A builder of CNC machine tools needs an AC servo motor to drive one axis of its machines directly, turning both ways and holding position without play. The builder services the machines under contract and pays for failures. The position encoder must therefore be exchangeable with the motor still on the machine, and the bearings and shaft seal must be replaceable.

The motor is bolted by its front face to a cast machine part. It works in coolant spray and oil mist, in air of up to 40 °C, for whole shifts at rated torque. The drive sits in a cabinet. Its cables end in round plugs, four-pole for power and 15-pole for feedback, which come down from above. A holding brake is not needed.

| Item | Target or limit |
|---|---|
| Output | 7.5 kW; 48 N m continuous at 1500 rpm; 96 N m peak |
| Drive | 220 V three-phase, 32 A continuous, 64 A peak |
| Feedback | 2500 lines a turn with commutation signals; 5 V, 0.25 A available |
| Mounting | 180 mm square flange, 114.3 h7 pilot, four M12 on a 200 mm circle, bolts entered from the motor side |
| Shaft end | 35 h6, ending 65 mm in front of the mounting face, 10 × 8 key, M8 end thread |
| Shaft load | 1500 N across at mid-length, 500 N along |
| Bearing life | at least 20,000 h at 1500 rpm |
| Length behind mounting face | at most 390 mm |
| Height above shaft axis, plugs off and caps on | at most 155 mm |
| Mass | at most 45 kg |
| Protection | IP65 |
| Volume | 3,000 a year |
| Purchase price | about 700 euros |

---

**Torque inside a 180 mm square**

At 1500 rpm, 48 N m is 48 × 157 = 7.5 kW. The flange fixes the width and the length limit leaves 390 mm, so the question is how much torque fits in between. A 3000 rpm motor with a 2:1 gear would need half the active length, but the gear brings play and another wearing part. I drive the shaft directly.

I choose permanent magnets on the rotor, with a stator 165 mm outside, 100 mm in the bore and 200 mm long. A 180 mm core would save about 3 kg and some cost, but when hot it would give only 93 N m at 64 A, before losses, and need 32.4 A for 48 N m. This one gives 93 × 200 / 180 = 103 N m and needs 32.4 × 180 / 200 = 29.2 A. The shear in the gap is 48 / (2π × 0.05² × 0.2) = 15 kPa, and twice that at peak. A 110 mm bore looks tempting. With the same 14 mm teeth and the same yoke, though, each slot falls from 411 to about 338 mm², and the flux a tooth can carry doesn't rise, so torque would drop with the copper.

There are twelve teeth, each with its own coil, and eight poles. A distributed winding would have to span a pole pitch of 49 mm at each end. Its turn would be at least 2 × (214 + 49) = 526 mm, before it detours round the other phases, against about 480 mm here. Each coil has 52 turns of 1.5 mm wire, and four coils in parallel make a phase. In series they would need 13 turns of 3 mm wire through a 3.6 mm slot mouth. At 48 N m each wire carries 29.2 / 4 = 7.3 A, or 4.1 A/mm².

The drive's current asks for at least 48 / 32 = 1.5 N m/A, and the hot motor gives 48 / 29.2 = 1.64. That means 1.64 × 157 / √3 = 149 V between lines at rated speed, which leaves room under 220 V for resistance and inductance at rated torque.

The rotor carries 32 magnets, 32 × 5 × 50 mm, glued to an octagonal core under a 0.5 mm glass band. It is 98.5 mm across and so runs with 0.75 mm of clearance. Twelve teeth and eight poles give 24 cogging steps a turn, 15° apart, so I offset the two rotor halves by 7.5° to set their main steps against each other. The key in the lamination lies half the offset from a pole. The rear half is the front one turned over, and one stamping tool serves both, which helps the price.

**Getting the heat out, and holding a hot core**

A coil of 52 × 0.48 m has about 0.24 Ω, so a phase has 0.06 Ω. Copper loss is 3 × 29.2² × 0.06 = 153 W cold and about 220 W hot. Iron adds an estimated 165 W. Four smooth sides of 177 × 279 mm give 0.20 m², which sheds roughly 165 W at 70 K and 12 W/m²K. The rest needs ribs and the path through the flange.

The housing is extruded 6063 aluminium. A die-cast one would need draft: 1° over 279 mm is 4.9 mm on the radius, all to be bored away, and its die costs far more. The extrusion gives ribs and screw ports along its whole length. Its four corners are cut back so that the M12 bolts and a long key reach the flange from behind. At the rear shield 11 mm remains beside the bolt's centre, and a cap head needs 9.

Aluminium grows away from the steel core. A fit 0.08 mm tight lets go after 0.08 / (165 × 11.4e-6) = 43 K, at 63 °C. Staying in contact at 112 °C would take 0.17 mm, with no grip left. So two 20 mm lands only centre the core, and 0.15 mm of heat-conducting epoxy between them holds it. It cures at 120 °C, so the housing presses on it at every lower temperature. Peak torque shears it with about 0.02 MPa.

The stator sheets are 0.5 mm M400-50A, welded along grooves in their backs. PBT end frames, polyester liners, wedges and separators insulate the winding, and varnish binds it.

**Shaft, bearings and water**

A 6308 in the flange takes thrust both ways: a shoulder and a circlip hold its inner ring, a seat and a screwed retainer its outer ring. A 6306 floats at the rear against a 200 N wave spring. With 1500 N at mid-shaft, the front bearing carries 1500 × 324 / 272 = 1.8 kN, plus some rotor weight. With 500 N of thrust and the spring's 200 N the equivalent load is about 2.4 kN, and a rating near 41 kN gives about 55,000 h.

The C45 shaft is lightly stressed: peak torque gives 18 MPa on the 30 mm core inside the keyway, and the side load bends the circlip groove with 12 MPa, both before notch effects. Even tripled for notches, they stay far below the 150 MPa that C45 endures.

The flange is grey iron, because it grows almost like bearing steel. An aluminium seat of 90 mm would open by 0.08 mm over 80 K. The lightly loaded rear shield can be A356, with an O-ring in its seat to stop the outer ring from creeping. Both are sand-cast: patterns are cheap, and every fit is turned anyway. The encoder cover and the pedestal under the power receptacle have thin walls and cored rooms, so they are die-cast in A380.

A lip seal closes the shaft, O-rings the two spigots, and nitrile gaskets the cover, pedestal and receptacles. The pedestal's screws lie inside its gasket, and the receptacles' threads are blind.

**Finding the angle, and reaching the encoder**

A bought optical encoder sits on a 9 mm stub at the rear. A flat on the stub clocks it to the magnets. A laser-cut spring plate stops its body from turning but follows the shaft, and slots give 12° each way for phasing. Six terminated signal pairs take 6 × 26 = 156 mA and the optical head 50 mA, which leaves 44 mA of the supply for the line drivers and pull-ups.

The fifteen wires have a spare loop, so the cover comes off before the plug is pulled. The power leads also have loops, which let their receptacle be lifted for soldering. A braid joins the earth pin to a lug screwed to the housing.

**Building and opening it**

The wound stator goes into the hot housing from the rear. Pedestal and power receptacle follow. Balance rings and rotor packs are shrunk on the shaft, then magnets, band and rear bearing are fitted. The flange, with its bearing, is pressed on and locked by the circlip. A fixture guides this rotor in from the front against the magnets' pull. Shield, shaft seal, encoder and cover follow, and then the key, labels and caps. The seal comes out from the front. For new bearings the rotor leaves the way it came, again on the fixture.

**Against the brief**

- Continuous 48 N m at 40 °C: to be tested. I estimate 129 °C in the winding on a 550 mm square, 20 mm thick aluminium plate, not counting the last 20 mm of the housing's length, good to about 10 K, and class B allows 130. So wire and insulation must become class F, and the buyer must say what heat the cast part takes. Warmer air means derating.
- Drive current: not shown yet. I estimate 29.2 A for 48 N m when hot, only 9% under 32 A, so it must be measured.
- Peak 96 N m: open. The estimate when hot is 93 × 200 / 180 = 103 N m at 64 A before losses. The core induces 11% more voltage than a 180 mm one would, so the room under 220 V at peak torque has to be worked out, as has the hot magnets' resistance to demagnetising, and a hot prototype must still show the 96 N m.
- Supply and feedback: 220 V and 2500 lines met; the 0.25 A budget is to be measured.
- Mounting and shaft end: met in size, with a 114.3 mm pilot, 200 mm bolt circle and 35 mm shaft ending at 65 mm. The pilot's h7 and the shaft's h6 must still go into the model's tolerances.
- Shaft load: met, by the sums above. Bearing life: met for fatigue, about 55,000 h against 20,000; how long the grease in the sealed bearings lasts at about 100 °C is to be worked out from its maker's data, then tested.
- Length: met, 366 of 390 mm. Height: met, 139 of 155 mm over the power cap.
- Mass: met by estimate, 29 kg standing and 14 kg turning, about 43 of 45 kg in all, to be weighed.
- IP65: to be tested.
- Encoder exchange on the machine: met, but phasing needs the axis free to move, which the buyer must confirm. Bearings and seal: replaceable.
- No play: there is no gear, but a key alone can rock on reversal, so the buyer must be asked for a clamping coupling.
- Volume: the processes suit 3,000 a year.
- Price: not costed, which must be done before release. The extrusion, sand castings and single rotor tool serve it.

The weak spots are mostly heat. The encoder may reach 101 °C of its 105, and nitrile ages quickly above about 100 °C. The encoder needs a higher rating or a cooler seat, and the seals need FKM. There is no temperature sensor, so protection rests on the drive. Its overload limit must be set to 29.2 A: at its full 32 A the copper loss would rise to 220 × (32 / 29.2)² = 264 W, and the winding to about 40 + 89 × (264 + 165) / (220 + 165) = 139 °C, too hot for class B. No current limit notices hot air, so the winding needs a thermistor. Every pin of both plugs is taken, so the buyer must be asked how the drive can read it. The hot housing opens about 0.2 mm round the iron spigot, and then the screws' friction keeps the rotor centred; their tightening torque has to be worked out. The 52 turns must lie in true layers, since the coil's section has only 54 places; a winding trial must show that the needle can lay them so.

design.py (build123d, millimetres) builds the pieces and their assembly, and ends with product, the parts list, where each made piece names the folder of its shop programs. Its other words: bodies: what moves as one, the first standing still; joins: how the copies of a body hold; joints: a tree, each at 0 in the pose drawn; cables: drawn only; order: each copy with the way it comes from, and how far; show: about six seconds of the product at work; stands: false if it is held, hung or bolted down; mounted: what a wall, door or bench holds; part_of: the larger machine; yearly: how many are made in a year; spec: the ratings, loads, sizes and flows of such a product; drives: what moves each axis; tools: tool points with their payload; tolerances: datums, sizes and fits that matter, by piece. Part 1 of 2:

FILE: design.py
"""AC servo motor, 180 mm flange, 7.5 kW, 48 N m at 1500 rpm, 220 V, with a 2500-line encoder and no brake.

Round pieces are built about z, which runs from the mounting face to the rear ("depth"), with y up.
Pieces that stand on top of the motor are built with z up.
"""

import functools
import math

from build123d import *


# Mounting face: the 180 servo frame
FLANGE_W, FLANGE_T, FLANGE_CORNERS, FLANGE_BLEND = 180, 18, 233, 10
PILOT_D, PILOT_H = 114.3, 3.2
MOUNT_CIRCLE, MOUNT_D, MOUNT_SINK = 200, 13, 15.5
SHAFT_D, SHAFT_OUT, SHAFT_SHOULDER = 35, 65, -5
KEY_W, KEY_H, KEY_L, KEYWAY_DEPTH, KEY_LEAD_IN = 10, 8, 51, 5, 1.5  # parallel key to DIN 6885
KEY_SCREW_AT, KEY_SCREW_SINK, KEY_THREAD_L, KEY_DRILL_L = -33, 3.2, 6.5, 8.5  # holding screw M3
END_THREAD, END_THREAD_L = 8, 20
AXIS_H = FLANGE_W / 2
DIAGONALS = (45, 135, 225, 315)

# Castings
DRAFT, CORE_DRAFT, STOCK, SAND_STOCK = 1, 2, 0.5, 2
TAP_DRILL = {3: 2.5, 4: 3.3, 5: 4.2, 8: 6.8}
PITCH = {2: 0.4, 3: 0.5, 4: 0.7, 5: 0.8, 8: 1.25}
CLEAR = {2: 2.2, 3: 3.4, 4: 4.5, 5: 5.5, 8: 9}

# Housing
HOUSING_W, HOUSING_L, RELIEF_AT, RIB_R = 177, 279, 57.5, 0.7
GROOVE_FIRST, GROOVE_PITCH, GROOVE_W = 13.25, 6.5, 4
GROOVE_DEPTHS = (1.5, 3, 4, 4, 4, 3, 3)
BAND_COVERS = 3  # the top and bottom bands take the place of three grooves a side
RELIEF_GROOVES, RELIEF_GROOVE_W, RELIEF_GROOVE_DEPTH = (75.5, 82), 3, 1.7
EXTRUDED_BORE, REGISTER_D, REGISTER_L, LEAD_IN = 162, 166, 8, 0.8
TIE_CIRCLE, TIE_ANGLES, SPARE_ANGLES = 184, (60, 150, 240, 330), (30, 120, 210, 300)
TIE_SCREW, TIE_L, TIE_THREAD_L, TIE_BORE, TIE_BORE_DEPTH = 8, 25, 22, 14, 8.5
GROMMET_AT, GROMMET_HOLE, GROMMET_BORE, GROMMET_D, GROMMET_GRIP = 280, 16, 12, 20, 6

# Spigots of flange and shield, with a groove for an O-ring 163 x 2
SPIGOT_PLAY = 0.02  # the mean play of an H7/js6 fit; the spigots centre the rotor in the stator
SPIGOT_D, SPIGOT_L, SPIGOT_BORE = REGISTER_D - SPIGOT_PLAY, 7, 157
ORING_BORE, ORING_CORD, ORING_GROOVE_AT, ORING_GROOVE_W = 163, 2, 1.5, 2.65

# Front bearing 6308, its seal and its retainer
FRONT_BEARING, FRONT_BEARING_AT = (40, 90, 23), 8
FRONT_BEARING_END, RETAINER_NIP = FRONT_BEARING_AT + FRONT_BEARING[2], 0.2  # the bearing stands proud of its hub, so the retainer clamps it
FRONT_HUB_END, FRONT_HUB_D, FRONT_SHOULDER_D, FRONT_WALL = FRONT_BEARING_END - RETAINER_NIP, 116, 79, 6
SEAL_D, SEAL_W, SEAL_AT, SEAL_STOP_D, SEAL_BOSS_D = 62, 7, -3, 56, 72
PILOT_BORE, PILOT_POCKET, FLANGE_PARTING, FLANGE_WEB = 103, 1, 2, 11
RETAINER_D, RETAINER_T, RETAINER_CIRCLE, RETAINER_SCREW, RETAINER_SCREW_L = 122, 4, 106, 5, 14
CIRCLIP_GROOVE_D, CIRCLIP_GROOVE_W, CIRCLIP_T = 37.5, 1.85, 1.75  # DIN 471, 40
RIB_T, RIB_COUNT = 5, 8

# Rear shield and the floating bearing 6306
SHIELD_AT, SHIELD_W, SHIELD_T, SHIELD_RELIEF_AT = FLANGE_T + HOUSING_L, 178, 15, 58
SHIELD_CORNER, SHIELD_EDGE = 2, 1
SHIELD_BACK = SHIELD_AT + SHIELD_T
REAR_BEARING, REAR_BEARING_AT, REAR_PLAY = (30, 72, 19), 282, 0.02
REAR_HUB_AT, REAR_HUB_D, SHIELD_WALL, SHIELD_HOLE = 281, 86, 6, 26
CREEP_RING_AT, CREEP_RING_SQUEEZE = 288, 0.35  # an O-ring 72 x 2 in the seat keeps the outer ring from creeping
WAVE_OD, WAVE_ID, WAVE_T, WAVE_GAP, WAVE_PRESS, WAVES = 71, 62, 0.8, 3, 0.2, 4
RECESS_D, RECESS_DEPTH, COVER_PILOT_D, COVER_PILOT_H, COVER_PILOT_T = 52, 3, 87, 3, 4

# Stator
CORE_AT, CORE_L = 60, 200
CORE_END = CORE_AT + CORE_L
SHEET = 0.5  # with its insulating coat
SHEETS = round(CORE_L / SHEET)
HALF = SHEETS // 2  # the rotor's core is two packs
STATOR_D, STATOR_BORE = 165, 100
# Two lands centre the core, and between them it is bonded with heat-conducting epoxy, class F. That is cured at 120 C,
# so the housing presses on the bond at every working temperature, also when the lands have let go; 96 N m shears it with 0.02 MPa
STATOR_TIGHT, SEAT_LAND, BOND_T, BOND_RAMP = 0.08, 20, 0.15, 2
BOND_D, BOND_FROM, BOND_TO = STATOR_D + 2 * BOND_T, CORE_AT + SEAT_LAND, CORE_END - SEAT_LAND
TEETH, TOOTH_W, SLOT_FLOOR, TIP_AT, SLOT_OPENING, SLOT_R = 12, 14, 73.5, 52, 3.6, 0.8
NOTCHES, NOTCH_W, NOTCH_DEPTH = 6, 8, 2
FRAME_T, FRAME_D, FRAME_BORE, FRAME_WALL, FRAME_H = 2, 155, 101, 1.8, 14
LINER_T, LINER_PLAY, LINER_OVER, WEDGE_T, WEDGE_W = 0.2, 0.15, 4, 1, 12
LINER_L, WEDGE_AT = CORE_L + 2 * LINER_OVER, TIP_AT + LINER_PLAY + LINER_T
SADDLE_R = 3  # the wire turns over a round saddle on each end of its tooth
SADDLE_H = LINER_OVER + SADDLE_R
WOUND_L = CORE_L + 2 * SADDLE_H
COIL_FROM, COIL_WIDEST, COIL_TO, NEEDLE_LANE = 53.5, 71, 73.2, 3.4  # a winding needle 3 wide passes between the two coils of a slot
COIL_START, COIL_FINISH, COIL_END_D, COIL_END_H = 66, 56, 4, 12
SEPARATOR_T, SEPARATOR_OVER = 1, 10
SEPARATOR_L = WOUND_L + 2 * SEPARATOR_OVER
SEPARATOR_FROM, SEPARATOR_TO = WEDGE_AT + WEDGE_T, SLOT_FLOOR - LINER_PLAY - LINER_T

# Rotor
POLES, ROTOR_FLATS, ROTOR_BORE, ROTOR_TIGHT, SKEW = 8, 87.5, 50, 0.05, 7.5
MAGNET_W, MAGNET_T, MAGNET_EDGE, MAGNET_L, MAGNET_PLAY, MAGNET_RIB = 32, 5, 1.5, 50, 0.1, 1
TAB_W, TAB_H, TAB_PLAY = 8, 3, 0.1
BAND_T = 0.5
RING_D, RING_T, RING_HOLES, RING_HOLE_D, RING_CIRCLE, RING_TIGHT, RING_EDGE = 88, 6, 12, 6, 72, 0.08, 0.5
FRONT_RING_BORE, REAR_RING_BORE = 52, 48  # each ring has a short seat of its own
JOURNAL_TIGHT, COLLAR_D, REAR_SHOULDER_D, NECK_D, NECK_END, SHAFT_CHAMFER = 0.01, 54, 37, SHIELD_HOLE - 1, 311, 0.8
TRACK_D = FRONT_BEARING[0] - 0.1  # within the seal's h11; the bearing passes over it without touching
STUB_D, STUB_END, STUB_THREAD, STUB_THREAD_L = 9, 326, 4, 12
STUB_PLAY, STUB_FLAT, STUB_FLAT_L = 0.02, 3.7, 14  # the flat is in line with the laminations' keys, so it clocks the code disc to the magnets

# Encoder
PLATE_T, PLATE_SCREWS, PLATE_W, PLATE_ARM, PLATE_CORNER, PLATE_EAR, PLATE_PAD = 0.3, 58, 41, 3.5, 8.5, 9, 6
PLATE_TRIM, PLATE_WASHER_T = 12, 0.5  # its slots let the encoder turn so many degrees each way
FOOT_H, FOOT_ANGLES = 1, (90, 270)
ENCODER_AT = SHIELD_BACK + PLATE_T + FOOT_H
ENCODER_D, ENCODER_H, HUB_D, HUB_WEB, DISC_D = 46, 15, 15, 3, 33
BOARD_AT, BOARD_T, BOARD_HOLE, BOARD_CIRCLE, BOARD_ANGLES = 334, 1.6, 9, 39, (90, 210, 330)
SOCKET_AT, SOCKET_PITCH, SOCKET_H, FLEX_AT = 10.5, 1.25, 6, -17

# Encoder cover
GASKET_T, GASKET_SQUEEZED = 1, 0.8  # 50 Shore A, which M3 screws can squeeze
BODY_L = 366
COVER_AT = SHIELD_BACK + GASKET_SQUEEZED
COVER_H = BODY_L - COVER_AT
COVER_D, COVER_FLAT_D, COVER_DOME_R, COVER_WALL = 107.5, 75, 117, 3
COVER_RING_D, COVER_RING_T = 115, 4
FIN_PITCH, FIN_T, FIN_TIPS = 8, 3.6, (57.6, 57.2, 56, 54, 50.8)
COVER_CIRCLE, COVER_NOTCH_R, COVER_LUG_D, COVER_LUG_H = 104, 5.2, 112, 11
NOTCH_FLANK, NOTCH_BLEND = 33.5, 4  # each notch opens out into the two fins beside it
LUG_CORE_D, LUG_CORE_H = 5, 6
TOWER_W, TOWER_TOP, TOWER_BOSS_R, TOWER_EDGE = 42, 87, 3.1, 1

# Pedestal, receptacles and caps
POWER_AT, PEDESTAL_W, PEDESTAL_R, PEDESTAL_TOP, PEDESTAL_WALL, CORNER_BOSS_R = 274.5, 43, 5, 113, 3, 3.5
PEDESTAL_EDGE = 0.5
PEDESTAL_FLOOR, PEDESTAL_SCREWS = 3, [(x, y) for x in (-14, 14) for y in (-8.5, 8.5)]
PAD_W, PAD_R = 35, 2  # a bare pad under the floor bears on the housing, inside the gasket
EARTH_AT, EARTH_TURN, LUG_T, LUG_REACH, LUG_BARREL_D, TOOTHED_T = (-5, 11.5), -20, 1, 15, 5.6, 0.5
WINDOW_AT, WINDOW_D = POWER_AT - GROMMET_AT, GROMMET_D + 1
SOCKET_THREAD_L, SOCKET_DRILL_L = 8, 10  # blind, so no water follows a screw
PEDESTAL_AT = HOUSING_W / 2 + GASKET_SQUEEZED
SIGNAL_AT = COVER_AT + COVER_RING_T + TOWER_W / 2
POWER_PLATE, POWER_SCREWS, SIGNAL_PLATE, SIGNAL_SCREWS, SOCKET_PLATE_T, SOCKET_PLATE_R = 41, 32, 39, 30, 3, 4
BARREL_D, BARREL_BORE, BARREL_H, TAIL_D, TAIL_L, INSERT_H, CUP_L = 32, 28, 20, 26, 6, 5, 4
POWER_PIN_D, SIGNAL_PIN_D, PIN_H = 4, 1.5, 17
POWER_PINS = [(6.5 * x, 6.5 * y) for x, y in ((0, 1), (1, 0), (-1, 0), (0, -1))]  # earth, U, V, W
SIGNAL_PINS = [(r * math.sin(math.tau * k / n), r * math.cos(math.tau * k / n)) for r, n in ((9.5, 10), (4.2, 5)) for k in range(n)]
CAP_D, CAP_RIM_D, CAP_RIM_T, CAP_H, CAP_SKIRT, CAP_TAB, CAP_TAB_W = 37, 41, 2.2, 22.2, 17.5, 29, 10
STRAP_W, STRAP_T, SIGNAL_STRAP_OUT, POWER_STRAP_OUT, POWER_STRAP_TURN, POWER_TAB_TURN = 8, 1.4, 26, 30, 8, -30
CAP_TIGHT, WASHER_T = 0.8, 0.8

# Labels; their print is left off
FILM_T, LABEL_AT, LABEL_W, LABEL_L, LABEL_R = 0.2, 145, 50, 30, 2
SIGN_W, SIGN_FOOT, SIGN_APEX, SIGN_R, SIGN_CENTRE = 37, -8, 20, 9, 8


def polar(radius, angle):
    return radius * math.cos(math.radians(angle)), radius * math.sin(math.radians(angle))


def on_circle(diameter, angles):
    return [polar(diameter / 2, a) for a in angles]


def on_square(side):
    return [(x * side / 2, y * side / 2) for x, y in ((1, 1), (-1, 1), (-1, -1), (1, -1))]


def swung(corners, angle):
    """Corners (x, y) or (x, y, radius), turned about the origin."""
    c, s = polar(1, angle)
    return [(p[0] * c - p[1] * s, p[0] * s + p[1] * c, *p[2:]) for p in corners]


def lean(depth, angle=CORE_DRAFT):
    """How far a drafted wall moves sideways over that depth."""
    return depth * math.tan(math.radians(angle))


def turned(profile):
    """A solid of revolution about z from corners (r, z) or (r, z, fillet radius)."""
    with BuildPart() as part:
        with BuildSketch(Plane.XZ) as section:
            Polygon(*[p[:2] for p in profile], align=None)
            for r, z, radius in (p for p in profile if len(p) == 3):
                fillet(section.vertices().sort_by_distance((r, z, 0))[0], radius)
        revolve(section.sketch, Axis.Z)
    return part.part


def cone(diameter, start, end, draft=CORE_DRAFT):
    """A drafted boss or cored hole, of that diameter at z = start and narrower at z = end."""
    return turned([(0, start), (diameter / 2, start), (diameter / 2 - lean(abs(end - start), draft), end), (0, end)])


def tapped(d, mouth, way, thread_l, drill_l):
    """A blind tapped hole along z: the thread at its major diameter, then the tap drill and its point."""
    r = TAP_DRILL[d] / 2
    return turned([(x, mouth + way * z) for x, z in ((0, 0), (d / 2, 0), (d / 2, thread_l), (r, thread_l), (r, drill_l), (0, drill_l + 0.6 * r))])


def relieved_square(width, relief_at):
    """The outline of housing and shield: a square whose corners are cut back to let a key reach the mounting bolts."""
    with BuildSketch() as outline:
        Rectangle(width, 2 * relief_at)
        Rectangle(2 * relief_at, width)
        with BuildSketch(mode=Mode.ADD):
            RegularPolygon(width / 2, 4, major_radius=False)
            Rectangle(width - 20, width - 20, mode=Mode.INTERSECT)
    return outline.sketch


def housing_section():
    """The extrusion: one quarter is drawn, and mirrored twice."""
    half = HOUSING_W / 2
    with BuildSketch() as section:
        add(relieved_square(HOUSING_W, RELIEF_AT))
        Rectangle(HOUSING_W, HOUSING_W, align=Align.MIN, mode=Mode.INTERSECT)
        for k, depth in enumerate(GROOVE_DEPTHS):
            across = GROOVE_FIRST + k * GROOVE_PITCH
            with Locations((half, across), *[Location((across, half), 90)] * (k >= BAND_COVERS)):
                Rectangle(2 * depth, GROOVE_W, mode=Mode.SUBTRACT)
        for out in RELIEF_GROOVES:
            with Locations((out, RELIEF_AT), Location((RELIEF_AT, out), 90)):
                Rectangle(RELIEF_GROOVE_W, 2 * RELIEF_GROOVE_DEPTH, mode=Mode.SUBTRACT)
        fillet([v for v in section.vertices() if min(v.X, v.Y) > 1], RIB_R)
        mirror(about=Plane.XZ)
        mirror(about=Plane.YZ)
        Circle(EXTRUDED_BORE / 2, mode=Mode.SUBTRACT)
        with Locations(on_circle(TIE_CIRCLE, TIE_ANGLES + SPARE_ANGLES)):  # screw ports
            Circle(TAP_DRILL[TIE_SCREW] / 2, mode=Mode.SUBTRACT)
    return section.sketch


def bond_profile():
    """(r, z) of the room for the epoxy between the two lands of the stator's seat."""
    land, room = (STATOR_D - STATOR_TIGHT) / 2, BOND_D / 2
    return [(r, depth - FLANGE_T) for r, depth in ((land, BOND_FROM), (room, BOND_FROM + BOND_RAMP), (room, BOND_TO - BOND_RAMP), (land, BOND_TO))]


def make_housing():
    """Origin on the front face."""
    register, seat = REGISTER_D / 2, (STATOR_D - STATOR_TIGHT) / 2
    shoulder, seat_end = CORE_AT - FLANGE_T, CORE_END + 2 - FLANGE_T
    top = Plane((0, HOUSING_W / 2, -FLANGE_T), x_dir=(-1, 0, 0), z_dir=(0, 1, 0))
    with BuildPart() as housing:
        extrude(housing_section(), HOUSING_L)
        add(turned([(0, 0), (register + LEAD_IN, 0), (register, LEAD_IN), (register, REGISTER_L), (0, REGISTER_L)]), mode=Mode.SUBTRACT)
        add(turned([(0, shoulder), (seat, shoulder), *bond_profile(), (seat, seat_end), (register, seat_end + 2), (register, HOUSING_L - LEAD_IN),
                    (register + LEAD_IN, HOUSING_L), (0, HOUSING_L)]), mode=Mode.SUBTRACT)
        with Locations([(x, y, z) for x, y in on_circle(TIE_CIRCLE, TIE_ANGLES) for z in (0, HOUSING_L)]):
            Cylinder(TIE_SCREW / 2, 2 * TIE_THREAD_L, mode=Mode.SUBTRACT)
        with BuildSketch(top):  # holes for the grommet, the pedestal's screws and the earth screw
            with Locations((0, GROMMET_AT)):
                Circle(GROMMET_HOLE / 2)
            with Locations([(x, POWER_AT + y) for x, y in PEDESTAL_SCREWS]):
                Circle(3 / 2)
            with Locations((-EARTH_AT[0], POWER_AT - EARTH_AT[1])):
                Circle(4 / 2)
        extrude(amount=-12, mode=Mode.SUBTRACT)
    return housing.part


def spigot_profile(root, way):
    """The turned spigot from its root outward: O-ring groove and lead-in."""
    r, groove = SPIGOT_D / 2, ORING_BORE / 2
    return [(x, root + way * z) for x, z in (
        (r, 0), (r, ORING_GROOVE_AT), (groove, ORING_GROOVE_AT), (groove, ORING_GROOVE_AT + ORING_GROOVE_W),
        (r, ORING_GROOVE_AT + ORING_GROOVE_W), (r, SPIGOT_L - LEAD_IN), (r - LEAD_IN, SPIGOT_L))]


def ribs(inner, outer, foot, top, count, first):
    """Drafted radial ribs with round roots, standing on z = foot."""
    way, half = math.copysign(1, top - foot), RIB_T / 2
    side = [(half + 3, foot - way), (half + 3, foot), (half + lean(abs(top - foot)), foot, 2), (half, top, 1)]
    with BuildPart() as part:
        with BuildSketch(Plane.YZ.offset(inner)):
            add(rounded_polygon([*side, *[(-p[0], *p[1:]) for p in reversed(side)]]))
        rib = extrude(amount=outer - inner, dir=(1, 0, 0), mode=Mode.PRIVATE)
        with PolarLocations(0, count, first):
            add(rib)
    return part.part


@functools.cache
def flange_casting():
    """Grey iron as it leaves the sand, which parts in the web behind the pilot."""
    back, hub_end, spigot_end, front = FLANGE_T + SAND_STOCK, FRONT_HUB_END + SAND_STOCK, FLANGE_T + SPIGOT_L + SAND_STOCK, -PILOT_H - SAND_STOCK
    spigot, seat, hole, pilot = SPIGOT_D / 2 + SAND_STOCK, FRONT_BEARING[1] / 2 - SAND_STOCK, SEAL_STOP_D / 2 - SAND_STOCK, PILOT_D / 2 + SAND_STOCK
    bore, hub, shoulder = SPIGOT_BORE / 2 - 2, FRONT_HUB_D / 2, FRONT_BEARING_AT + SAND_STOCK
    with BuildPart() as casting:
        with BuildSketch(Plane.XY.offset(FLANGE_PARTING)) as plate:
            Rectangle(FLANGE_W, FLANGE_W)
            Circle(FLANGE_CORNERS / 2, mode=Mode.INTERSECT)
            fillet(plate.vertices(), FLANGE_BLEND)
        extrude(plate.sketch, back - FLANGE_PARTING, taper=DRAFT)
        extrude(plate.sketch, -SAND_STOCK - FLANGE_PARTING, taper=DRAFT)
        Cylinder(bore + 4, 4 * FLANGE_T, mode=Mode.SUBTRACT)
        add(turned([  # pilot, seal boss, bearing hub and spigot
            (hole, FLANGE_PARTING), (hole + 0.5, front), (SEAL_BOSS_D / 2, front), (SEAL_BOSS_D / 2 + 0.5, PILOT_POCKET, 3),
            (PILOT_BORE / 2 - 0.5, PILOT_POCKET, 3), (PILOT_BORE / 2, front), (pilot, front), (pilot + 0.3, -SAND_STOCK, 2),
            (spigot + 3, -SAND_STOCK), (spigot + 3, back), (spigot + 0.3, back, 2), (spigot, spigot_end), (bore, spigot_end),
            (bore - lean(spigot_end - FLANGE_WEB), FLANGE_WEB, 4), (hub + lean(hub_end - FLANGE_WEB), FLANGE_WEB, 4), (hub, hub_end),
            (seat, hub_end), (seat - lean(FRONT_BEARING[2]), shoulder, 3), (hole + 0.5, shoulder)]))
        add(ribs(SEAL_BOSS_D / 2 - 1, PILOT_BORE / 2 + 1, PILOT_POCKET, 0.5 - PILOT_H, 4, 45))
    return casting.part


RETAINER_THREAD_L, RETAINER_DRILL_L = 12.5, 15


def make_front_flange():
    """Origin on the mounting face."""
    far, seat, floor = FLANGE_CORNERS, FRONT_BEARING[1] / 2, SEAL_AT + SEAL_W
    pilot, seal, stop, shoulder = PILOT_D / 2, SEAL_D / 2, SEAL_STOP_D / 2, FRONT_SHOULDER_D / 2
    with BuildPart() as flange:
        add(flange_casting())
        add(turned([(far, FLANGE_T), *spigot_profile(FLANGE_T, 1), (SPIGOT_BORE / 2 - 5, FLANGE_T + SPIGOT_L), (SPIGOT_BORE / 2 - 5, FRONT_HUB_END),
                    (seat + LEAD_IN, FRONT_HUB_END), (seat, FRONT_HUB_END - LEAD_IN), (seat, FRONT_BEARING_AT), (shoulder, FRONT_BEARING_AT),
                    (shoulder, FRONT_WALL), (stop, FRONT_WALL), (stop, floor), (seal, floor), (seal, LEAD_IN - PILOT_H), (seal + LEAD_IN, -PILOT_H),
                    (pilot - 0.5, -PILOT_H), (pilot, 0.5 - PILOT_H), (pilot, 0), (far, 0), (far, -10), (0, -10), (0, 40), (far, 40)]), mode=Mode.SUBTRACT)
        with Locations(Plane.XY.offset(FLANGE_T)), Locations(on_circle(MOUNT_CIRCLE, DIAGONALS)):
            CounterSinkHole(MOUNT_D / 2, MOUNT_SINK / 2, counter_sink_angle=90)
        with Locations(Plane.XY.rotated((180, 0, 0))), Locations(on_circle(TIE_CIRCLE, [-a for a in TIE_ANGLES])):
            CounterBoreHole(CLEAR[TIE_SCREW] / 2, TIE_BORE / 2, TIE_BORE_DEPTH)
        with Locations(on_circle(RETAINER_CIRCLE, DIAGONALS)):
            add(tapped(RETAINER_SCREW, FRONT_HUB_END, -1, RETAINER_THREAD_L, RETAINER_DRILL_L), mode=Mode.SUBTRACT)
    return flange.part


REAR_FLOOR = REAR_BEARING_AT + REAR_BEARING[2] + WAVE_GAP - SHIELD_AT
COVER_THREAD_L, COVER_DRILL_L = 8.5, 10.5
FACED_TO, CREEP_GROOVE_D = SPIGOT_BORE / 2 - 5, REAR_BEARING[1] + 2 * (ORING_CORD - CREEP_RING_SQUEEZE)


@functools.cache
def shield_casting():
    """As it leaves the sand, which parts at the back face."""
    hub_end, spigot_end, web, back = REAR_HUB_AT - SHIELD_AT - SAND_STOCK, -SPIGOT_L - SAND_STOCK, SHIELD_T - SHIELD_WALL, SHIELD_T + SAND_STOCK
    spigot, seat, bore, hub = SPIGOT_D / 2 + SAND_STOCK, REAR_BEARING[1] / 2 - SAND_STOCK, SPIGOT_BORE / 2, REAR_HUB_D / 2
    pilot, hole, floor = COVER_PILOT_D / 2 + SAND_STOCK, SHIELD_HOLE / 2 - SAND_STOCK, REAR_FLOOR - SAND_STOCK
    with BuildPart() as casting:
        with BuildSketch(Plane.XY.offset(SHIELD_T)) as plate:
            add(relieved_square(SHIELD_W, SHIELD_RELIEF_AT))
            fillet(plate.vertices(), SHIELD_CORNER)
        extrude(plate.sketch, SAND_STOCK, dir=(0, 0, 1), taper=DRAFT)
        extrude(plate.sketch, back, dir=(0, 0, -1), taper=DRAFT)
        Cylinder(bore + 2, 4 * SHIELD_T, mode=Mode.SUBTRACT)
        add(turned([  # spigot, bearing hub and a pad for the cover's pilot
            (hole, SHIELD_T), (hole + 0.3, back + COVER_PILOT_H), (pilot, back + COVER_PILOT_H), (pilot + 0.3, back, 2), (spigot + 3, back),
            (spigot + 3, -SAND_STOCK), (spigot + 0.3, -SAND_STOCK, 2), (spigot, spigot_end), (bore, spigot_end), (bore - lean(web - spigot_end), web, 4),
            (hub + lean(web - hub_end), web, 4), (hub, hub_end), (seat, hub_end), (seat - lean(floor - hub_end), floor, 3), (hole + 0.4, floor)]))
        add(ribs(hub - 2, bore + 1, web, 0, RIB_COUNT, 0))
        with Locations(on_circle(COVER_CIRCLE, DIAGONALS)):
            add(cone(12, web + 1, -1))
    return casting.part


def make_rear_shield():
    """Origin on the face that meets the housing."""
    far, seat, hub_end, hole = SHIELD_W, (REAR_BEARING[1] + REAR_PLAY) / 2, REAR_HUB_AT - SHIELD_AT, SHIELD_HOLE / 2
    recess, pilot, top = RECESS_D / 2, COVER_PILOT_D / 2, SHIELD_T + COVER_PILOT_H
    with BuildPart() as shield:
        add(shield_casting())
        add(turned([(far, 0), *spigot_profile(0, -1), (FACED_TO, -SPIGOT_L), (FACED_TO, hub_end), (seat + LEAD_IN, hub_end),
                    (seat, hub_end + LEAD_IN), (seat, REAR_FLOOR), (hole, REAR_FLOOR), (hole, SHIELD_T - RECESS_DEPTH), (recess, SHIELD_T - RECESS_DEPTH),
                    (recess, SHIELD_T), (pilot - COVER_PILOT_T, SHIELD_T), (pilot - COVER_PILOT_T, top), (pilot - LEAD_IN, top), (pilot, top - LEAD_IN),
                    (pilot, SHIELD_T), (far, SHIELD_T), (far, 30), (0, 30), (0, -30), (far, -30)]), mode=Mode.SUBTRACT)
        fillet(shield.faces().filter_by(Plane.XY).filter_by_position(Axis.Z, SHIELD_T - 0.1, SHIELD_T + 0.1).sort_by(SortBy.AREA)[-1].outer_wire().edges(), SHIELD_EDGE)
        with Locations((0, 0, CREEP_RING_AT - SHIELD_AT)):
            Cylinder(CREEP_GROOVE_D / 2, ORING_GROOVE_W, mode=Mode.SUBTRACT)
        with Locations(Plane.XY.offset(SHIELD_T)):
            with Locations(on_circle(TIE_CIRCLE, TIE_ANGLES)):
                CounterBoreHole(CLEAR[TIE_SCREW] / 2, TIE_BORE / 2, TIE_BORE_DEPTH)
            with Locations(on_circle(PLATE_SCREWS, (0, 180))):
                Hole(3 / 2, SHIELD_T)
        with Locations(on_circle(COVER_CIRCLE, DIAGONALS)):
            add(tapped(3, SHIELD_T, -1, COVER_THREAD_L, COVER_DRILL_L), mode=Mode.SUBTRACT)
    return shield.part


def dome(inset, radius):
    """All that lies under the cover's flat end and its dome, or under their inside."""
    top = COVER_H - inset
    centre = COVER_H - math.sqrt(COVER_DOME_R**2 - (COVER_FLAT_D / 2) ** 2)
    with BuildPart() as part:
        with Locations((0, 0, centre)):
            Sphere(COVER_DOME_R - inset)
        with Locations((0, 0, -1)):
            Cylinder(radius, top + 1, align=(Align.CENTER, Align.CENTER, Align.MIN), mode=Mode.INTERSECT)
    return part.part


def screw_tube_room(width, screws, boss=CORNER_BOSS_R):
    """The inside of pedestal and tower: a square, less a boss in each corner."""
    with BuildSketch() as room:
        Rectangle(width, width)
        with Locations(on_square(screws + 20)):
            RectangleRounded(20 + 2 * boss, 20 + 2 * boss, boss, mode=Mode.SUBTRACT)
        fillet([v for v in room.vertices() if max(abs(v.X), abs(v.Y)) > width / 2 - 0.01], (width - screws) / 2 - 0.5)
    return room.sketch


TOWER = Plane((0, TOWER_TOP, SIGNAL_AT - COVER_AT), x_dir=(-1, 0, 0), z_dir=(0, 1, 0))


@functools.cache
def cup_room():
    with BuildPart() as room:
        add(cone(COVER_D - 2 * COVER_WALL + 0.8, -STOCK, COVER_H, 1.5))
        with BuildSketch(Plane.XY.offset(-STOCK)):  # cores out the feet of the tower's bosses
            with Locations((0, COVER_D / 2 - 12)):
                RectangleRounded(TOWER_W - 2 * COVER_WALL, 20, 2)
        extrude(amount=COVER_H, taper=1.5)
        add(dome(COVER_WALL, COVER_D), mode=Mode.INTERSECT)
        with Locations(on_circle(COVER_CIRCLE, DIAGONALS)):
            add(cone(2 * (COVER_NOTCH_R + COVER_WALL + lean(COVER_H, 1.5)), COVER_H, -1, 1.5), mode=Mode.SUBTRACT)
    return room.part


@functools.cache
def tower_room():
    with BuildPart() as room:
        with BuildSketch(TOWER):
            add(screw_tube_room(TOWER_W - 2 * COVER_WALL - 1, SIGNAL_SCREWS, TOWER_BOSS_R))
        extrude(amount=COVER_D / 2 - 10 - TOWER_TOP, taper=1.6)
    return room.part


def blended_tower(block):
    """Rounds the edges that stand clear of the cup and of the parting."""
    with BuildPart() as tower:
        add(block)
        fillet([e for e in tower.edges() if e.center().Y > COVER_D / 2 and e.center().Z > COVER_RING_T + 1], TOWER_EDGE)
    return tower.part


def cover_notch():
    with BuildSketch() as notch:
        with Locations(polar(COVER_CIRCLE / 2, 45)):
            Circle(COVER_NOTCH_R)
        with Locations((NOTCH_FLANK, NOTCH_FLANK)):
            Rectangle(COVER_D / 4, COVER_D / 4, align=Align.MIN)
        fillet(notch.vertices().sort_by_distance((0, 0, 0))[:2], NOTCH_BLEND)
    return notch.sketch


@functools.cache
def cover_casting():
    """As it leaves the die, which parts at the top of the base ring; a slide forms the tower's room."""
    parting = Plane.XY.offset(COVER_RING_T)
    root = COVER_D / 2 - 12
    with BuildPart() as casting:
        add(cone(COVER_D, COVER_RING_T, COVER_H + 1, DRAFT))
        with BuildSketch(parting):
            for k in range(1 - len(FIN_TIPS), len(FIN_TIPS)):
                tip, across = FIN_TIPS[abs(k)], k * FIN_PITCH
                sides = (0, 180, 270) if abs(across) < TOWER_W / 2 else (0, 90, 180, 270)
                with Locations([Rot(0, 0, a) for a in sides]), Locations(((root + tip) / 2, across)):
                    SlotOverall(tip - root, FIN_T)
            with Locations([(side * (TOWER_W / 2 + 0.5), (root + FIN_TIPS[3]) / 2) for side in (-1, 1)]):  # the fins beside the tower lean on it
                RectangleRounded(FIN_T + 2, FIN_TIPS[3] - root - 0.4, 1.5)
        extrude(amount=COVER_H, taper=DRAFT)
        add(dome(0, COVER_D), mode=Mode.INTERSECT)
        with BuildSketch(Plane.XY.offset(COVER_LUG_H)):  # notches for the screws
            with PolarLocations(0, 4):
                add(cover_notch())
        extrude(amount=COVER_H, taper=-DRAFT, mode=Mode.SUBTRACT)
        with BuildSketch(parting):  # their lugs
            Circle(COVER_LUG_D / 2)
            with PolarLocations(COVER_CIRCLE / 2, 4, 45):
                Rectangle(16, 19, mode=Mode.INTERSECT)
        extrude(amount=COVER_LUG_H - COVER_RING_T, taper=CORE_DRAFT)
        add(cone(COVER_RING_D, COVER_RING_T, -STOCK, 2.5))
        with BuildSketch(parting):  # tower
            with Locations((0, TOWER_TOP)):
                RectangleRounded(TOWER_W + 1, 2 * (TOWER_TOP - root), 1)
        tower = extrude(amount=TOWER_W, taper=0.8, mode=Mode.PRIVATE)
        add(blended_tower(split(tower, TOWER, Keep.BOTTOM, mode=Mode.PRIVATE)))
        add([cup_room(), tower_room()], mode=Mode.SUBTRACT)
        with Locations(on_circle(COVER_CIRCLE, DIAGONALS)):  # the lugs are cored from below
            add(cone(LUG_CORE_D, -STOCK, LUG_CORE_H, 4), mode=Mode.SUBTRACT)
    return casting.part


def make_encoder_cover():
    """Origin on the gasket face."""
    with BuildPart() as cover:
        add(cover_casting())
        split(bisect_by=Plane.XY)
        with Locations(on_circle(COVER_CIRCLE, DIAGONALS)):
            Cylinder(CLEAR[3] / 2, 3 * COVER_LUG_H, mode=Mode.SUBTRACT)
        with Locations(TOWER), Locations(on_square(SIGNAL_SCREWS)):
            add(tapped(3, 0, -1, SOCKET_THREAD_L, SOCKET_DRILL_L), mode=Mode.SUBTRACT)
    return cover.part


PEDESTAL_H = PEDESTAL_TOP - PEDESTAL_AT


@functools.cache
def pedestal_casting():
    with BuildPart() as casting:
        with BuildSketch():
            RectangleRounded(PEDESTAL_W, PEDESTAL_W, PEDESTAL_R)
        extrude(amount=PEDESTAL_H, taper=DRAFT)
        fillet(casting.edges().group_by(Axis.Z)[-1], PEDESTAL_EDGE)
        with BuildSketch():
            RectangleRounded(PAD_W, PAD_W, PAD_R)
        extrude(amount=-GASKET_SQUEEZED, taper=CORE_DRAFT)
        with BuildSketch(Plane.XY.offset(PEDESTAL_H)):
            add(screw_tube_room(PEDESTAL_W - 2 * PEDESTAL_WALL - 1, POWER_SCREWS))
        extrude(amount=PEDESTAL_FLOOR - PEDESTAL_H, taper=1.5, mode=Mode.SUBTRACT)
        with Locations((0, WINDOW_AT)):
            add(cone(WINDOW_D, PEDESTAL_FLOOR, -GASKET_SQUEEZED), mode=Mode.SUBTRACT)
    return casting.part


def make_power_pedestal():
    """It is screwed down through its floor, so the holes in the housing lie inside the gaskets."""
    with BuildPart() as pedestal:
        add(pedestal_casting())
        with Locations(PEDESTAL_SCREWS):
            Cylinder(CLEAR[3] / 2, 2 * PEDESTAL_FLOOR, mode=Mode.SUBTRACT)
        with Locations(EARTH_AT):
            Cylinder(CLEAR[4] / 2, 2 * PEDESTAL_FLOOR, mode=Mode.SUBTRACT)
        with Locations(on_square(POWER_SCREWS)):
            add(tapped(3, PEDESTAL_H, -1, SOCKET_THREAD_L, SOCKET_DRILL_L), mode=Mode.SUBTRACT)
    return pedestal.part


# ---- Stator
HALF_PITCH = math.radians(180 / TEETH)


def slot_half_width(y):
    """The teeth have parallel flanks, so the slot between them widens outward."""
    return y * math.tan(HALF_PITCH) - TOOTH_W / 2 / math.cos(HALF_PITCH)


def slot_corners():
    """One slot about the y axis, from its mouth round and back: (x, y) or (x, y, radius)."""
    side = [(SLOT_OPENING / 2, STATOR_BORE / 2 - 2), (SLOT_OPENING / 2, TIP_AT), (slot_half_width(TIP_AT), TIP_AT, SLOT_R),
            (slot_half_width(SLOT_FLOOR), SLOT_FLOOR, SLOT_R)]
    return [*side, *[(-p[0], *p[1:]) for p in reversed(side)]]


def rounded_polygon(corners):
    with BuildSketch() as shape:
        Polygon(*[p[:2] for p in corners], align=None)
        for x, y, radius in (p for p in corners if len(p) == 3):
            fillet(shape.vertices().sort_by_distance((x, y, 0))[0], radius)
    return shape.sketch


def notch_corners():
    """A groove in the back of the core, for a weld seam."""
    floor, out = STATOR_D / 2 - NOTCH_DEPTH, STATOR_D / 2 + 2 * NOTCH_DEPTH
    return [(-NOTCH_W / 2, out), (-NOTCH_W / 2, floor), (NOTCH_W / 2, floor), (NOTCH_W / 2, out)]


def make_stator_lamination():
    with BuildPart() as lamination:
        with BuildSketch():
            Circle(STATOR_D / 2)
            Circle(STATOR_BORE / 2, mode=Mode.SUBTRACT)
            with PolarLocations(0, TEETH, 180 / TEETH):
                add(rounded_polygon(slot_corners()), mode=Mode.SUBTRACT)
            with PolarLocations(0, NOTCHES):
                add(rounded_polygon(notch_corners()), mode=Mode.SUBTRACT)
        extrude(amount=SHEET)
    return lamination.part


def saddle(inset=0):
    """The arch on the end of the tooth on the y axis, or with an inset the hollow under it."""
    half, top, start, end = TOOTH_W / 2 - inset, SADDLE_H - inset, COIL_FROM - FRAME_WALL / 2 + inset, (FRAME_D - FRAME_WALL) / 2 - 0.5 - inset
    with BuildPart() as arch:
        with BuildSketch():
            with Locations((0, (start + end) / 2)):
                Rectangle(2 * half, end - start)
        extrude(amount=top, taper=DRAFT)
        fillet(arch.edges().group_by(Axis.Z)[-1].sort_by(SortBy.LENGTH)[-2:], SADDLE_R - inset)
    return arch.part


def make_end_frame():
    """Insulates the core's end; on each tooth a saddle carries the end turns between a lip and the rim."""
    rim = FRAME_D / 2
    with BuildPart() as frame:
        add(turned([(FRAME_BORE / 2, 0), (rim, 0), (rim - lean(FRAME_H, DRAFT), FRAME_H), (rim - FRAME_WALL, FRAME_H),
                    (rim - FRAME_WALL - lean(FRAME_H, DRAFT), FRAME_T, 0.5), (FRAME_BORE / 2, FRAME_T)]))
        with BuildSketch(Plane.XY.offset(FRAME_T)):
            with PolarLocations(COIL_FROM - 0.2 - FRAME_WALL / 2, TEETH):
                RectangleRounded(FRAME_WALL + 0.2, TOOTH_W - 1, 0.6)
        extrude(amount=FRAME_H - FRAME_T - 1, taper=DRAFT)
        with BuildSketch():
            with PolarLocations(0, TEETH, 180 / TEETH):
                add(rounded_polygon(slot_corners()))
        extrude(amount=FRAME_T, mode=Mode.SUBTRACT)
        with PolarLocations(0, TEETH):
            add(saddle(0.1))
            add(saddle(FRAME_WALL), mode=Mode.SUBTRACT)
    return frame.part


def make_slot_liner():
    """Film folded to the slot's walls and in under the tooth tips, where the wedge laps it; varnish fills its play."""
    with BuildPart() as liner:
        with BuildSketch():
            slot = rounded_polygon(slot_corners()[2:-2])
            offset(slot, -LINER_PLAY, mode=Mode.ADD)
            offset(slot, -LINER_PLAY - LINER_T, mode=Mode.SUBTRACT)
            with Locations((0, TIP_AT)):
                Rectangle(SLOT_OPENING, 4, mode=Mode.SUBTRACT)
        extrude(amount=LINER_L)
    return liner.part


def make_phase_separator():
    """Stands in the needle's lane between the two phases of a slot, from wedge to floor and past the end turns."""
    with BuildPart() as separator:
        with BuildSketch():
            RectangleRounded(SEPARATOR_TO - SEPARATOR_FROM, SEPARATOR_L, 2)
        extrude(amount=SEPARATOR_T)
    return separator.part


def make_slot_wedge():
    with BuildPart() as wedge:
        with BuildSketch():
            RectangleRounded(WEDGE_W, LINER_L, 2)
        extrude(amount=WEDGE_T)
    return wedge.part


def make_coil():
    """52 turns of one 1.5 mm wire, needle-wound in layers round the tooth on the y axis; origin in the core's middle."""
    inner = TOOTH_W / 2 + LINER_PLAY + LINER_T
    lane = NEEDLE_LANE / 2 / math.cos(HALF_PITCH)
    builds = [*[(y, y * math.tan(HALF_PITCH) - lane - inner) for y in (COIL_FROM, COIL_WIDEST)], (COIL_TO, 1)]
    with BuildPart() as coil:
        for y, build in builds:
            with BuildSketch(Plane.XZ.offset(-y)):
                RectangleRounded(2 * (inner + build), WOUND_L + 2 * build, SADDLE_R + build)
        loft(ruled=True)
        with BuildSketch(Plane.XZ):
            RectangleRounded(2 * inner, WOUND_L, SADDLE_R)
        extrude(amount=-2 * COIL_TO, mode=Mode.SUBTRACT)
        with Locations([(0, y, WOUND_L / 2 + 1) for y in (COIL_START, COIL_FINISH)]):  # its two ends
            Cylinder(COIL_END_D / 2, COIL_END_H - 1, align=(Align.CENTER, Align.CENTER, Align.MIN))
    return coil.part


# ---- Rotor
def rotor_corners():
    """An octagon with a low rib at each corner, which places the magnets."""
    flat, edge = ROTOR_FLATS / 2, MAGNET_W / 2 + MAGNET_PLAY
    side = [(flat + MAGNET_RIB, -edge), (flat, -edge), (flat, edge), (flat + MAGNET_RIB, edge)]
    return [p for k in range(POLES) for p in swung(side, 360 * k / POLES + SKEW / 2)]


def make_rotor_lamination():
    """Its key lies half the skew off a pole, so the rear pack is the front one turned over."""
    with BuildPart() as lamination:
        with BuildSketch():
            add(rounded_polygon(rotor_corners()))
            Circle(ROTOR_BORE / 2, mode=Mode.SUBTRACT)
            with Locations((0, ROTOR_BORE / 2)):
                Rectangle(TAB_W - TAB_PLAY, 2 * TAB_H)
        extrude(amount=SHEET)
    return lamination.part


def make_magnet():
    with BuildPart() as magnet:
        with BuildSketch():
            with BuildLine():
                Polyline((-MAGNET_W / 2, MAGNET_EDGE), (-MAGNET_W / 2, 0), (MAGNET_W / 2, 0), (MAGNET_W / 2, MAGNET_EDGE))
                ThreePointArc((MAGNET_W / 2, MAGNET_EDGE), (0, MAGNET_T), (-MAGNET_W / 2, MAGNET_EDGE))
            make_face()
        extrude(amount=MAGNET_L)
    return magnet.part


def make_ring(bore, outside, height):
    with BuildPart() as ring:
        with BuildSketch():
            Circle(outside / 2)
            Circle(bore / 2, mode=Mode.SUBTRACT)
        extrude(amount=height)
    return ring.part


def make_balance_ring(bore=REAR_RING_BORE):
    """Of the shaft's steel, so it stays tight when the rotor is hot. Weights are set in its holes when the rotor is balanced."""
    with BuildPart() as ring:
        add(make_ring(bore, RING_D, RING_T))
        chamfer(ring.edges().filter_by(GeomType.CIRCLE), RING_EDGE)
        with PolarLocations(RING_CIRCLE / 2, RING_HOLES):
            Hole(RING_HOLE_D / 2)
    return ring.part


def make_front_balance_ring():
    return make_balance_ring(FRONT_RING_BORE)


SEAT_FROM, SEAT_TO = CORE_AT - RING_T, CORE_END + RING_T + 2
CIRCLIP_AT = FRONT_BEARING_AT - CIRCLIP_GROOVE_W
# (diameter, from, to), from the output end; h6 on the output, k5 on the journals. Each part slips over the steps before its own
SHAFT_STEPS = [
    (SHAFT_D, -SHAFT_OUT, SHAFT_SHOULDER),
    (TRACK_D, SHAFT_SHOULDER, CIRCLIP_AT),
    (FRONT_BEARING[0] + JOURNAL_TIGHT, CIRCLIP_AT, FRONT_BEARING_END),
    (COLLAR_D, FRONT_BEARING_END, SEAT_FROM),
    (FRONT_RING_BORE + RING_TIGHT, SEAT_FROM, CORE_AT),
    (ROTOR_BORE + ROTOR_TIGHT, CORE_AT, CORE_END),
    (REAR_RING_BORE + RING_TIGHT, CORE_END, SEAT_TO),
    (REAR_SHOULDER_D, SEAT_TO, REAR_BEARING_AT),
    (REAR_BEARING[0] + JOURNAL_TIGHT, REAR_BEARING_AT, REAR_BEARING_AT + REAR_BEARING[2] + 1),
    (NECK_D, REAR_BEARING_AT + REAR_BEARING[2] + 1, NECK_END),
    (STUB_D - STUB_PLAY, NECK_END, STUB_END),
]
END_DRILL_L, STUB_DRILL_L, CENTRE_RIM = 25, 15, 0.5
TAB_GROOVE_DEPTH, TAB_GROOVE_END = TAB_H + 0.3, CORE_AT - TAB_W / 2 - 0.5


def shaft_profile(stock=lambda d: 0):
    """(r, z) along the shaft, with a chamfer on each step's outer edge; stock: what is left on a radius for grinding."""
    points = []
    for d, start, end in SHAFT_STEPS:
        r, edge = d / 2 + stock(d), (RING_EDGE if SEAT_FROM <= end <= CORE_END else SHAFT_CHAMFER) + stock(d)
        if start == CIRCLIP_AT:  # the step from track to journal lies in the circlip's groove
            points += [(r, FRONT_BEARING_AT)]
        else:
            points += [(r - edge, start), (r, start + edge)] if start < SEAT_FROM else [(r, start)]
        points += [(r, end - edge), (r - edge, end)] if end > SEAT_FROM else [(r, end)]
    return points


def make_shaft():
    """Origin in the plane of the mounting face."""
    with BuildPart() as shaft:
        add(turned([(0, -SHAFT_OUT), *shaft_profile(), (0, STUB_END)]))
        with Locations((0, 0, CIRCLIP_AT)):
            add(make_ring(CIRCLIP_GROOVE_D, COLLAR_D, CIRCLIP_GROOVE_W), mode=Mode.SUBTRACT)
        with BuildSketch(Plane.XZ.offset(KEYWAY_DEPTH - SHAFT_D / 2)):  # keyway, N9
            with Locations((0, -SHAFT_OUT)):
                SlotOverall(2 * KEY_L, KEY_W, rotation=90)
        extrude(amount=-KEY_H, mode=Mode.SUBTRACT)
        with BuildSketch(Plane.XZ.offset(TAB_GROOVE_DEPTH - ROTOR_BORE / 2)):  # groove for the laminations' keys
            with Locations((0, SEAT_TO)):
                SlotOverall(2 * (SEAT_TO - TAB_GROOVE_END), TAB_W, rotation=90)
        extrude(amount=-KEY_H, mode=Mode.SUBTRACT)
        with Locations((0, STUB_FLAT, STUB_END)):  # flat for the encoder's hub
            Box(STUB_D, STUB_D, STUB_FLAT_L, align=(Align.CENTER, Align.MIN, Align.MAX), mode=Mode.SUBTRACT)
        add([tapped(END_THREAD, -SHAFT_OUT, 1, END_THREAD_L, END_DRILL_L), tapped(STUB_THREAD, STUB_END, -1, STUB_THREAD_L, STUB_DRILL_L)], mode=Mode.SUBTRACT)
        with Locations(Location((0, SHAFT_D / 2 - KEYWAY_DEPTH, KEY_SCREW_AT), (-90, 0, 0))):
            add(tapped(3, 0, -1, KEY_THREAD_L, KEY_DRILL_L), mode=Mode.SUBTRACT)
        for d, z, way in ((END_THREAD, -SHAFT_OUT, 1), (STUB_THREAD, STUB_END, -1)):  # 60 degree centres
            add(turned([(0, z), (d / 2 + CENTRE_RIM, z), (0, z + way * (d / 2 + CENTRE_RIM) * math.sqrt(3))]), mode=Mode.SUBTRACT)
    return shaft.part


def make_bearing_retainer():
    """Bears on the front bearing's outer ring."""
    with BuildPart() as retainer:
        add(make_ring(FRONT_SHOULDER_D, RETAINER_D, RETAINER_T))
        with Locations(on_circle(RETAINER_CIRCLE, DIAGONALS)):
            Hole(CLEAR[RETAINER_SCREW] / 2)
    return retainer.part


# ---- Gaskets, labels and the board
COVER_GASKET_D, COVER_GASKET_BORE, GASKET_BORE, PEDESTAL_GASKET_W = 114, COVER_PILOT_D + 0.5, 28, PEDESTAL_W - 1
PAD_WINDOW = PAD_W + 0.6


def make_cover_gasket():
    with BuildPart() as gasket:
        add(make_ring(COVER_GASKET_BORE, COVER_GASKET_D, GASKET_T))
        with Locations(on_circle(COVER_CIRCLE, DIAGONALS)):
            Hole(CLEAR[3] / 2)
    return gasket.part


def square_gasket(width, screws, bore):
    with BuildPart() as gasket:
        with BuildSketch():
            RectangleRounded(width, width, SOCKET_PLATE_R)
            Circle(bore / 2, mode=Mode.SUBTRACT)
            with Locations(screws):
                Circle(CLEAR[3] / 2, mode=Mode.SUBTRACT)
        extrude(amount=GASKET_T)
    return gasket.part


def make_pedestal_gasket():
    with BuildPart() as gasket:
        with BuildSketch():
            RectangleRounded(PEDESTAL_GASKET_W, PEDESTAL_GASKET_W, SOCKET_PLATE_R)
            RectangleRounded(PAD_WINDOW, PAD_WINDOW, PAD_R, mode=Mode.SUBTRACT)
        extrude(amount=GASKET_T)
    return gasket.part


def make_power_gasket():
    return square_gasket(POWER_PLATE, on_square(POWER_SCREWS), GASKET_BORE)


def make_signal_gasket():
    return square_gasket(SIGNAL_PLATE, on_square(SIGNAL_SCREWS), GASKET_BORE)


def make_rating_label():
    with BuildPart() as label:
        with BuildSketch():
            RectangleRounded(LABEL_W, LABEL_L, LABEL_R)
        extrude(amount=FILM_T)
    return label.part


def make_warning_label():
    with BuildPart() as label:
        with BuildSketch():
            add(rounded_polygon([(-SIGN_W / 2, SIGN_FOOT, 1.2), (SIGN_W / 2, SIGN_FOOT, 1.2), (0, SIGN_APEX, 4)]))
            with Locations((0, SIGN_CENTRE)):
                Circle(SIGN_R)
        extrude(amount=FILM_T)
    return label.part

def make_encoder_plate():
    """Keeps the encoder from turning, with 1100 N m a radian; its four arms give 0.5 along the shaft.."""
    window, arcs = PLATE_W - 2 * PLATE_ARM, [CenterArc((0, 0), PLATE_SCREWS / 2, a - PLATE_TRIM, 2 * PLATE_TRIM) for a in (0, 180)]
    with BuildPart() as plate:
        with BuildSketch():
            RectangleRounded(PLATE_W, PLATE_W, PLATE_CORNER)
            Rectangle(PLATE_SCREWS, PLATE_EAR)
            for arc in arcs:
                SlotArc(arc, PLATE_EAR)
                SlotArc(arc, CLEAR[3], mode=Mode.SUBTRACT)
            RectangleRounded(window, window, PLATE_CORNER - PLATE_ARM, mode=Mode.SUBTRACT)
            with Locations(on_circle(BOARD_CIRCLE, FOOT_ANGLES)):
                Circle(PLATE_PAD / 2)
            with Locations(on_circle(BOARD_CIRCLE, FOOT_ANGLES)):
                Circle(CLEAR[2] / 2, mode=Mode.SUBTRACT)
        extrude(amount=PLATE_T)
    return plate.part


def make_encoder_board():
    """The line drivers' board."""
    with BuildPart() as board:
        add(make_ring(BOARD_HOLE, ENCODER_D, BOARD_T))
        with Locations(on_circle(BOARD_CIRCLE, BOARD_ANGLES)):
            Hole(CLEAR[2] / 2)
    return board.part


# ---- Bought parts
UP = (Align.CENTER, Align.CENTER, Align.MIN)


def make_cap_screw(d, length):
    head, key = {3: (5.5, 2.5), 4: (7, 3), 5: (8.5, 4), 8: (13, 6)}[d]
    with BuildPart() as screw:
        add(turned([(0, -length), (d / 2 - 0.5, -length), (d / 2, 0.5 - length), (d / 2, 0), (head / 2, 0), (head / 2, 0.9 * d), (head / 2 - 0.1 * d, d), (0, d)]))
        with BuildSketch(Plane.XY.offset(d)):
            RegularPolygon(key / 2, 6, major_radius=False)
        extrude(amount=-0.55 * d, mode=Mode.SUBTRACT)
    return screw.part


def make_pan_screw(d, length):
    head, high = {2: (4, 1.6), 3: (5.6, 2.4), 4: (8, 3.1)}[d]
    with BuildPart() as screw:
        add(turned([(0, -length), (0.38 * d, -length), (d / 2, 0.12 * d - length), (d / 2, 0), (head / 2, 0), (head / 2, high, 0.55 * high), (0, high)]))
        for turn in (0, 90):
            with BuildSketch(Plane.XZ.rotated((0, 0, turn))):
                Polygon((-0.5 * d, high), (-0.15 * d, 0.3 * high), (0.15 * d, 0.3 * high), (0.5 * d, high), align=None)
            extrude(amount=0.11 * d, both=True, mode=Mode.SUBTRACT)
    return screw.part


def make_grommet():
    """Origin under its flange."""
    bore, r, rim = GROMMET_BORE / 2, GROMMET_HOLE / 2, GROMMET_D / 2
    return turned([(bore, 2, 0.9), (rim, 2, 0.9), (rim, 0), (r, 0), (r, -GROMMET_GRIP), (r + 0.6, -GROMMET_GRIP), (r - 0.5, -GROMMET_GRIP - 1.5),
                   (bore, -GROMMET_GRIP - 1.5, 0.9)])


def make_toothed_washer(d):
    with BuildPart() as washer:
        add(make_ring({3: 3.2, 4: 4.3}[d], 2 * d, TOOTHED_T))
        with PolarLocations(d, 2 * d):
            Box(0.45 * d, 1, 2, mode=Mode.SUBTRACT)
    return washer.part


def make_earth_lug():
    with BuildPart() as lug:
        with BuildSketch():
            Circle(9.5 / 2)
            Rectangle(LUG_BARREL_D - 1, LUG_REACH - 5, align=(Align.CENTER, Align.MIN))
            Circle(4.3 / 2, mode=Mode.SUBTRACT)
        extrude(amount=LUG_T)
        with BuildSketch(Plane.XZ.offset(-LUG_REACH)):
            with Locations((0, LUG_BARREL_D / 2 + 0.1)):
                Circle(LUG_BARREL_D / 2)
        extrude(amount=7)
    return lug.part


def ball_track(bore, outside, width, gap):
    """Where the two rings of a bearing meet: the land, and the groove in which the balls run."""
    land, groove = bore / 2 + 0.16 * (outside - bore) + gap, bore / 2 + 0.1 * (outside - bore) + gap
    return [(land, 0.22 * width), (groove, 0.4 * width), (groove, 0.6 * width), (land, 0.78 * width)]


def make_inner_ring(bore, outside, width):
    r, track = bore / 2, ball_track(bore, outside, width, 0)
    return turned([(r, 0.8), (r + 0.8, 0), (track[0][0], 0), *track, (track[0][0], width), (r + 0.8, width), (r, width - 0.8)])


def make_outer_ring(bore, outside, width):
    """With the balls and the two seals, which stand back from the faces."""
    r, land, track = outside / 2, outside / 2 - 0.13 * (outside - bore), ball_track(bore, outside, width, 0.05)
    return turned([(track[0][0], width - 1), *track[::-1], (track[0][0], 1), (land, 1), (land, 0), (r - 0.8, 0), (r, 0.8),
                   (r, width - 0.8), (r - 0.8, width), (land, width), (land, width - 1)])


def make_shaft_seal():
    """As fitted; free, its rim is 0.3 larger and its lip 1 smaller."""
    r, lip = SEAL_D / 2, TRACK_D / 2
    return turned([(r - 0.4, SEAL_W), (r, SEAL_W - 0.4), (r, 0), (lip + 1, 0), (lip + 0.2, 0.5), (lip + 1.5, 2), (lip, 5), (lip + 1, 6.2),
                   (lip + 3.2, 6.2), (lip + 3.2, 2), (r - 2, 2), (r - 2, SEAL_W)])


def make_circlip():
    r = CIRCLIP_GROOVE_D / 2
    with BuildPart() as clip:
        with BuildSketch():
            with Locations((0, -1)):
                Circle(r + 3.4)
            with Locations((0, r + 2)):
                RectangleRounded(15, 7, 2)
            Circle(r, mode=Mode.SUBTRACT)
            with Locations((0, r + 2)):
                Rectangle(3, 10, mode=Mode.SUBTRACT)
            with Locations((-4.3, r + 2.7), (4.3, r + 2.7)):
                Circle(1.25, mode=Mode.SUBTRACT)
        extrude(amount=CIRCLIP_T)
    return clip.part


def make_wave_spring():
    """Drawn a little into bearing and shield; free, it is 4.2 high."""
    swing, steps = (WAVE_GAP - WAVE_T) / 2 + WAVE_PRESS, 8 * WAVES
    with BuildPart() as spring:
        edges = [Edge.make_spline([Vector(*polar(d / 2, 360 * k / steps), (WAVE_GAP - WAVE_T) / 2 + swing * math.cos(math.tau * WAVES * k / steps))
                                   for k in range(steps)], periodic=True) for d in (WAVE_ID, WAVE_OD)]
        add(Solid.extrude(Face.make_surface_from_curves(*edges), (0, 0, WAVE_T)))
    return spring.part


def make_o_ring(bore):
    with BuildPart() as ring:
        Torus((bore + ORING_CORD) / 2, ORING_CORD / 2)
    return ring.part


def make_key():
    with BuildPart() as key:
        with BuildSketch(Plane.XZ):
            SlotOverall(2 * KEY_L, KEY_W, rotation=90)
        extrude(amount=-KEY_H)
        split(bisect_by=Plane.XY)
        chamfer(key.edges().group_by(Axis.Z)[0].sort_by(Axis.Y)[1:], KEY_LEAD_IN)  # leads the coupling's keyway on
        with Locations(Location((0, KEY_H, KEY_SCREW_AT + SHAFT_OUT), (-90, 0, 0))):
            CounterBoreHole(CLEAR[3] / 2, 3, KEY_SCREW_SINK)
    return key.part


def make_encoder_body():
    """Holds the hub's bearings and the optical head; stands on the spring plate by two feet."""
    post = BOARD_AT - ENCODER_AT
    with BuildPart() as body:
        add(make_ring(HUB_D + 0.1, ENCODER_D, ENCODER_H))
        with Locations([(x, y, -FOOT_H) for x, y in on_circle(BOARD_CIRCLE, FOOT_ANGLES)]):
            Cylinder(2.5, 2, align=UP)
            Cylinder(2 / 2, 6, align=UP, mode=Mode.SUBTRACT)
        with Locations(on_circle(BOARD_CIRCLE, BOARD_ANGLES)):
            with Locations((0, 0, ENCODER_H)):
                Cylinder(2.25, post - ENCODER_H, align=UP)
            with Locations((0, 0, post - 6)):
                Cylinder(2 / 2, 6, align=UP, mode=Mode.SUBTRACT)
        with BuildSketch(Plane.YZ):  # the head reaches over the disc
            Polygon(*[(y, ENCODER_H + z) for y, z in ((-21, 0), (-17.5, 0), (-17.5, 3), (-11, 3), (-11, 4.7), (-21, 4.7))], align=None)
        extrude(amount=5, both=True)
    return body.part


def make_encoder_hub():
    web = STUB_END - ENCODER_AT
    with BuildPart() as hub:
        add(turned([(STUB_D / 2 + 0.4, 0), (HUB_D / 2, 0), (HUB_D / 2, web + HUB_WEB + 3), (4, web + HUB_WEB + 3), (4, web + HUB_WEB),
                    (CLEAR[4] / 2, web + HUB_WEB), (CLEAR[4] / 2, web), (STUB_D / 2, web), (STUB_D / 2, 0.4)]))
        with Locations((0, STUB_FLAT + 2 * STUB_PLAY, web)):  # the flat in its bore
            Box(STUB_D - 2, 1.5, web - 2, align=(Align.CENTER, Align.MIN, Align.MAX))
    return hub.part
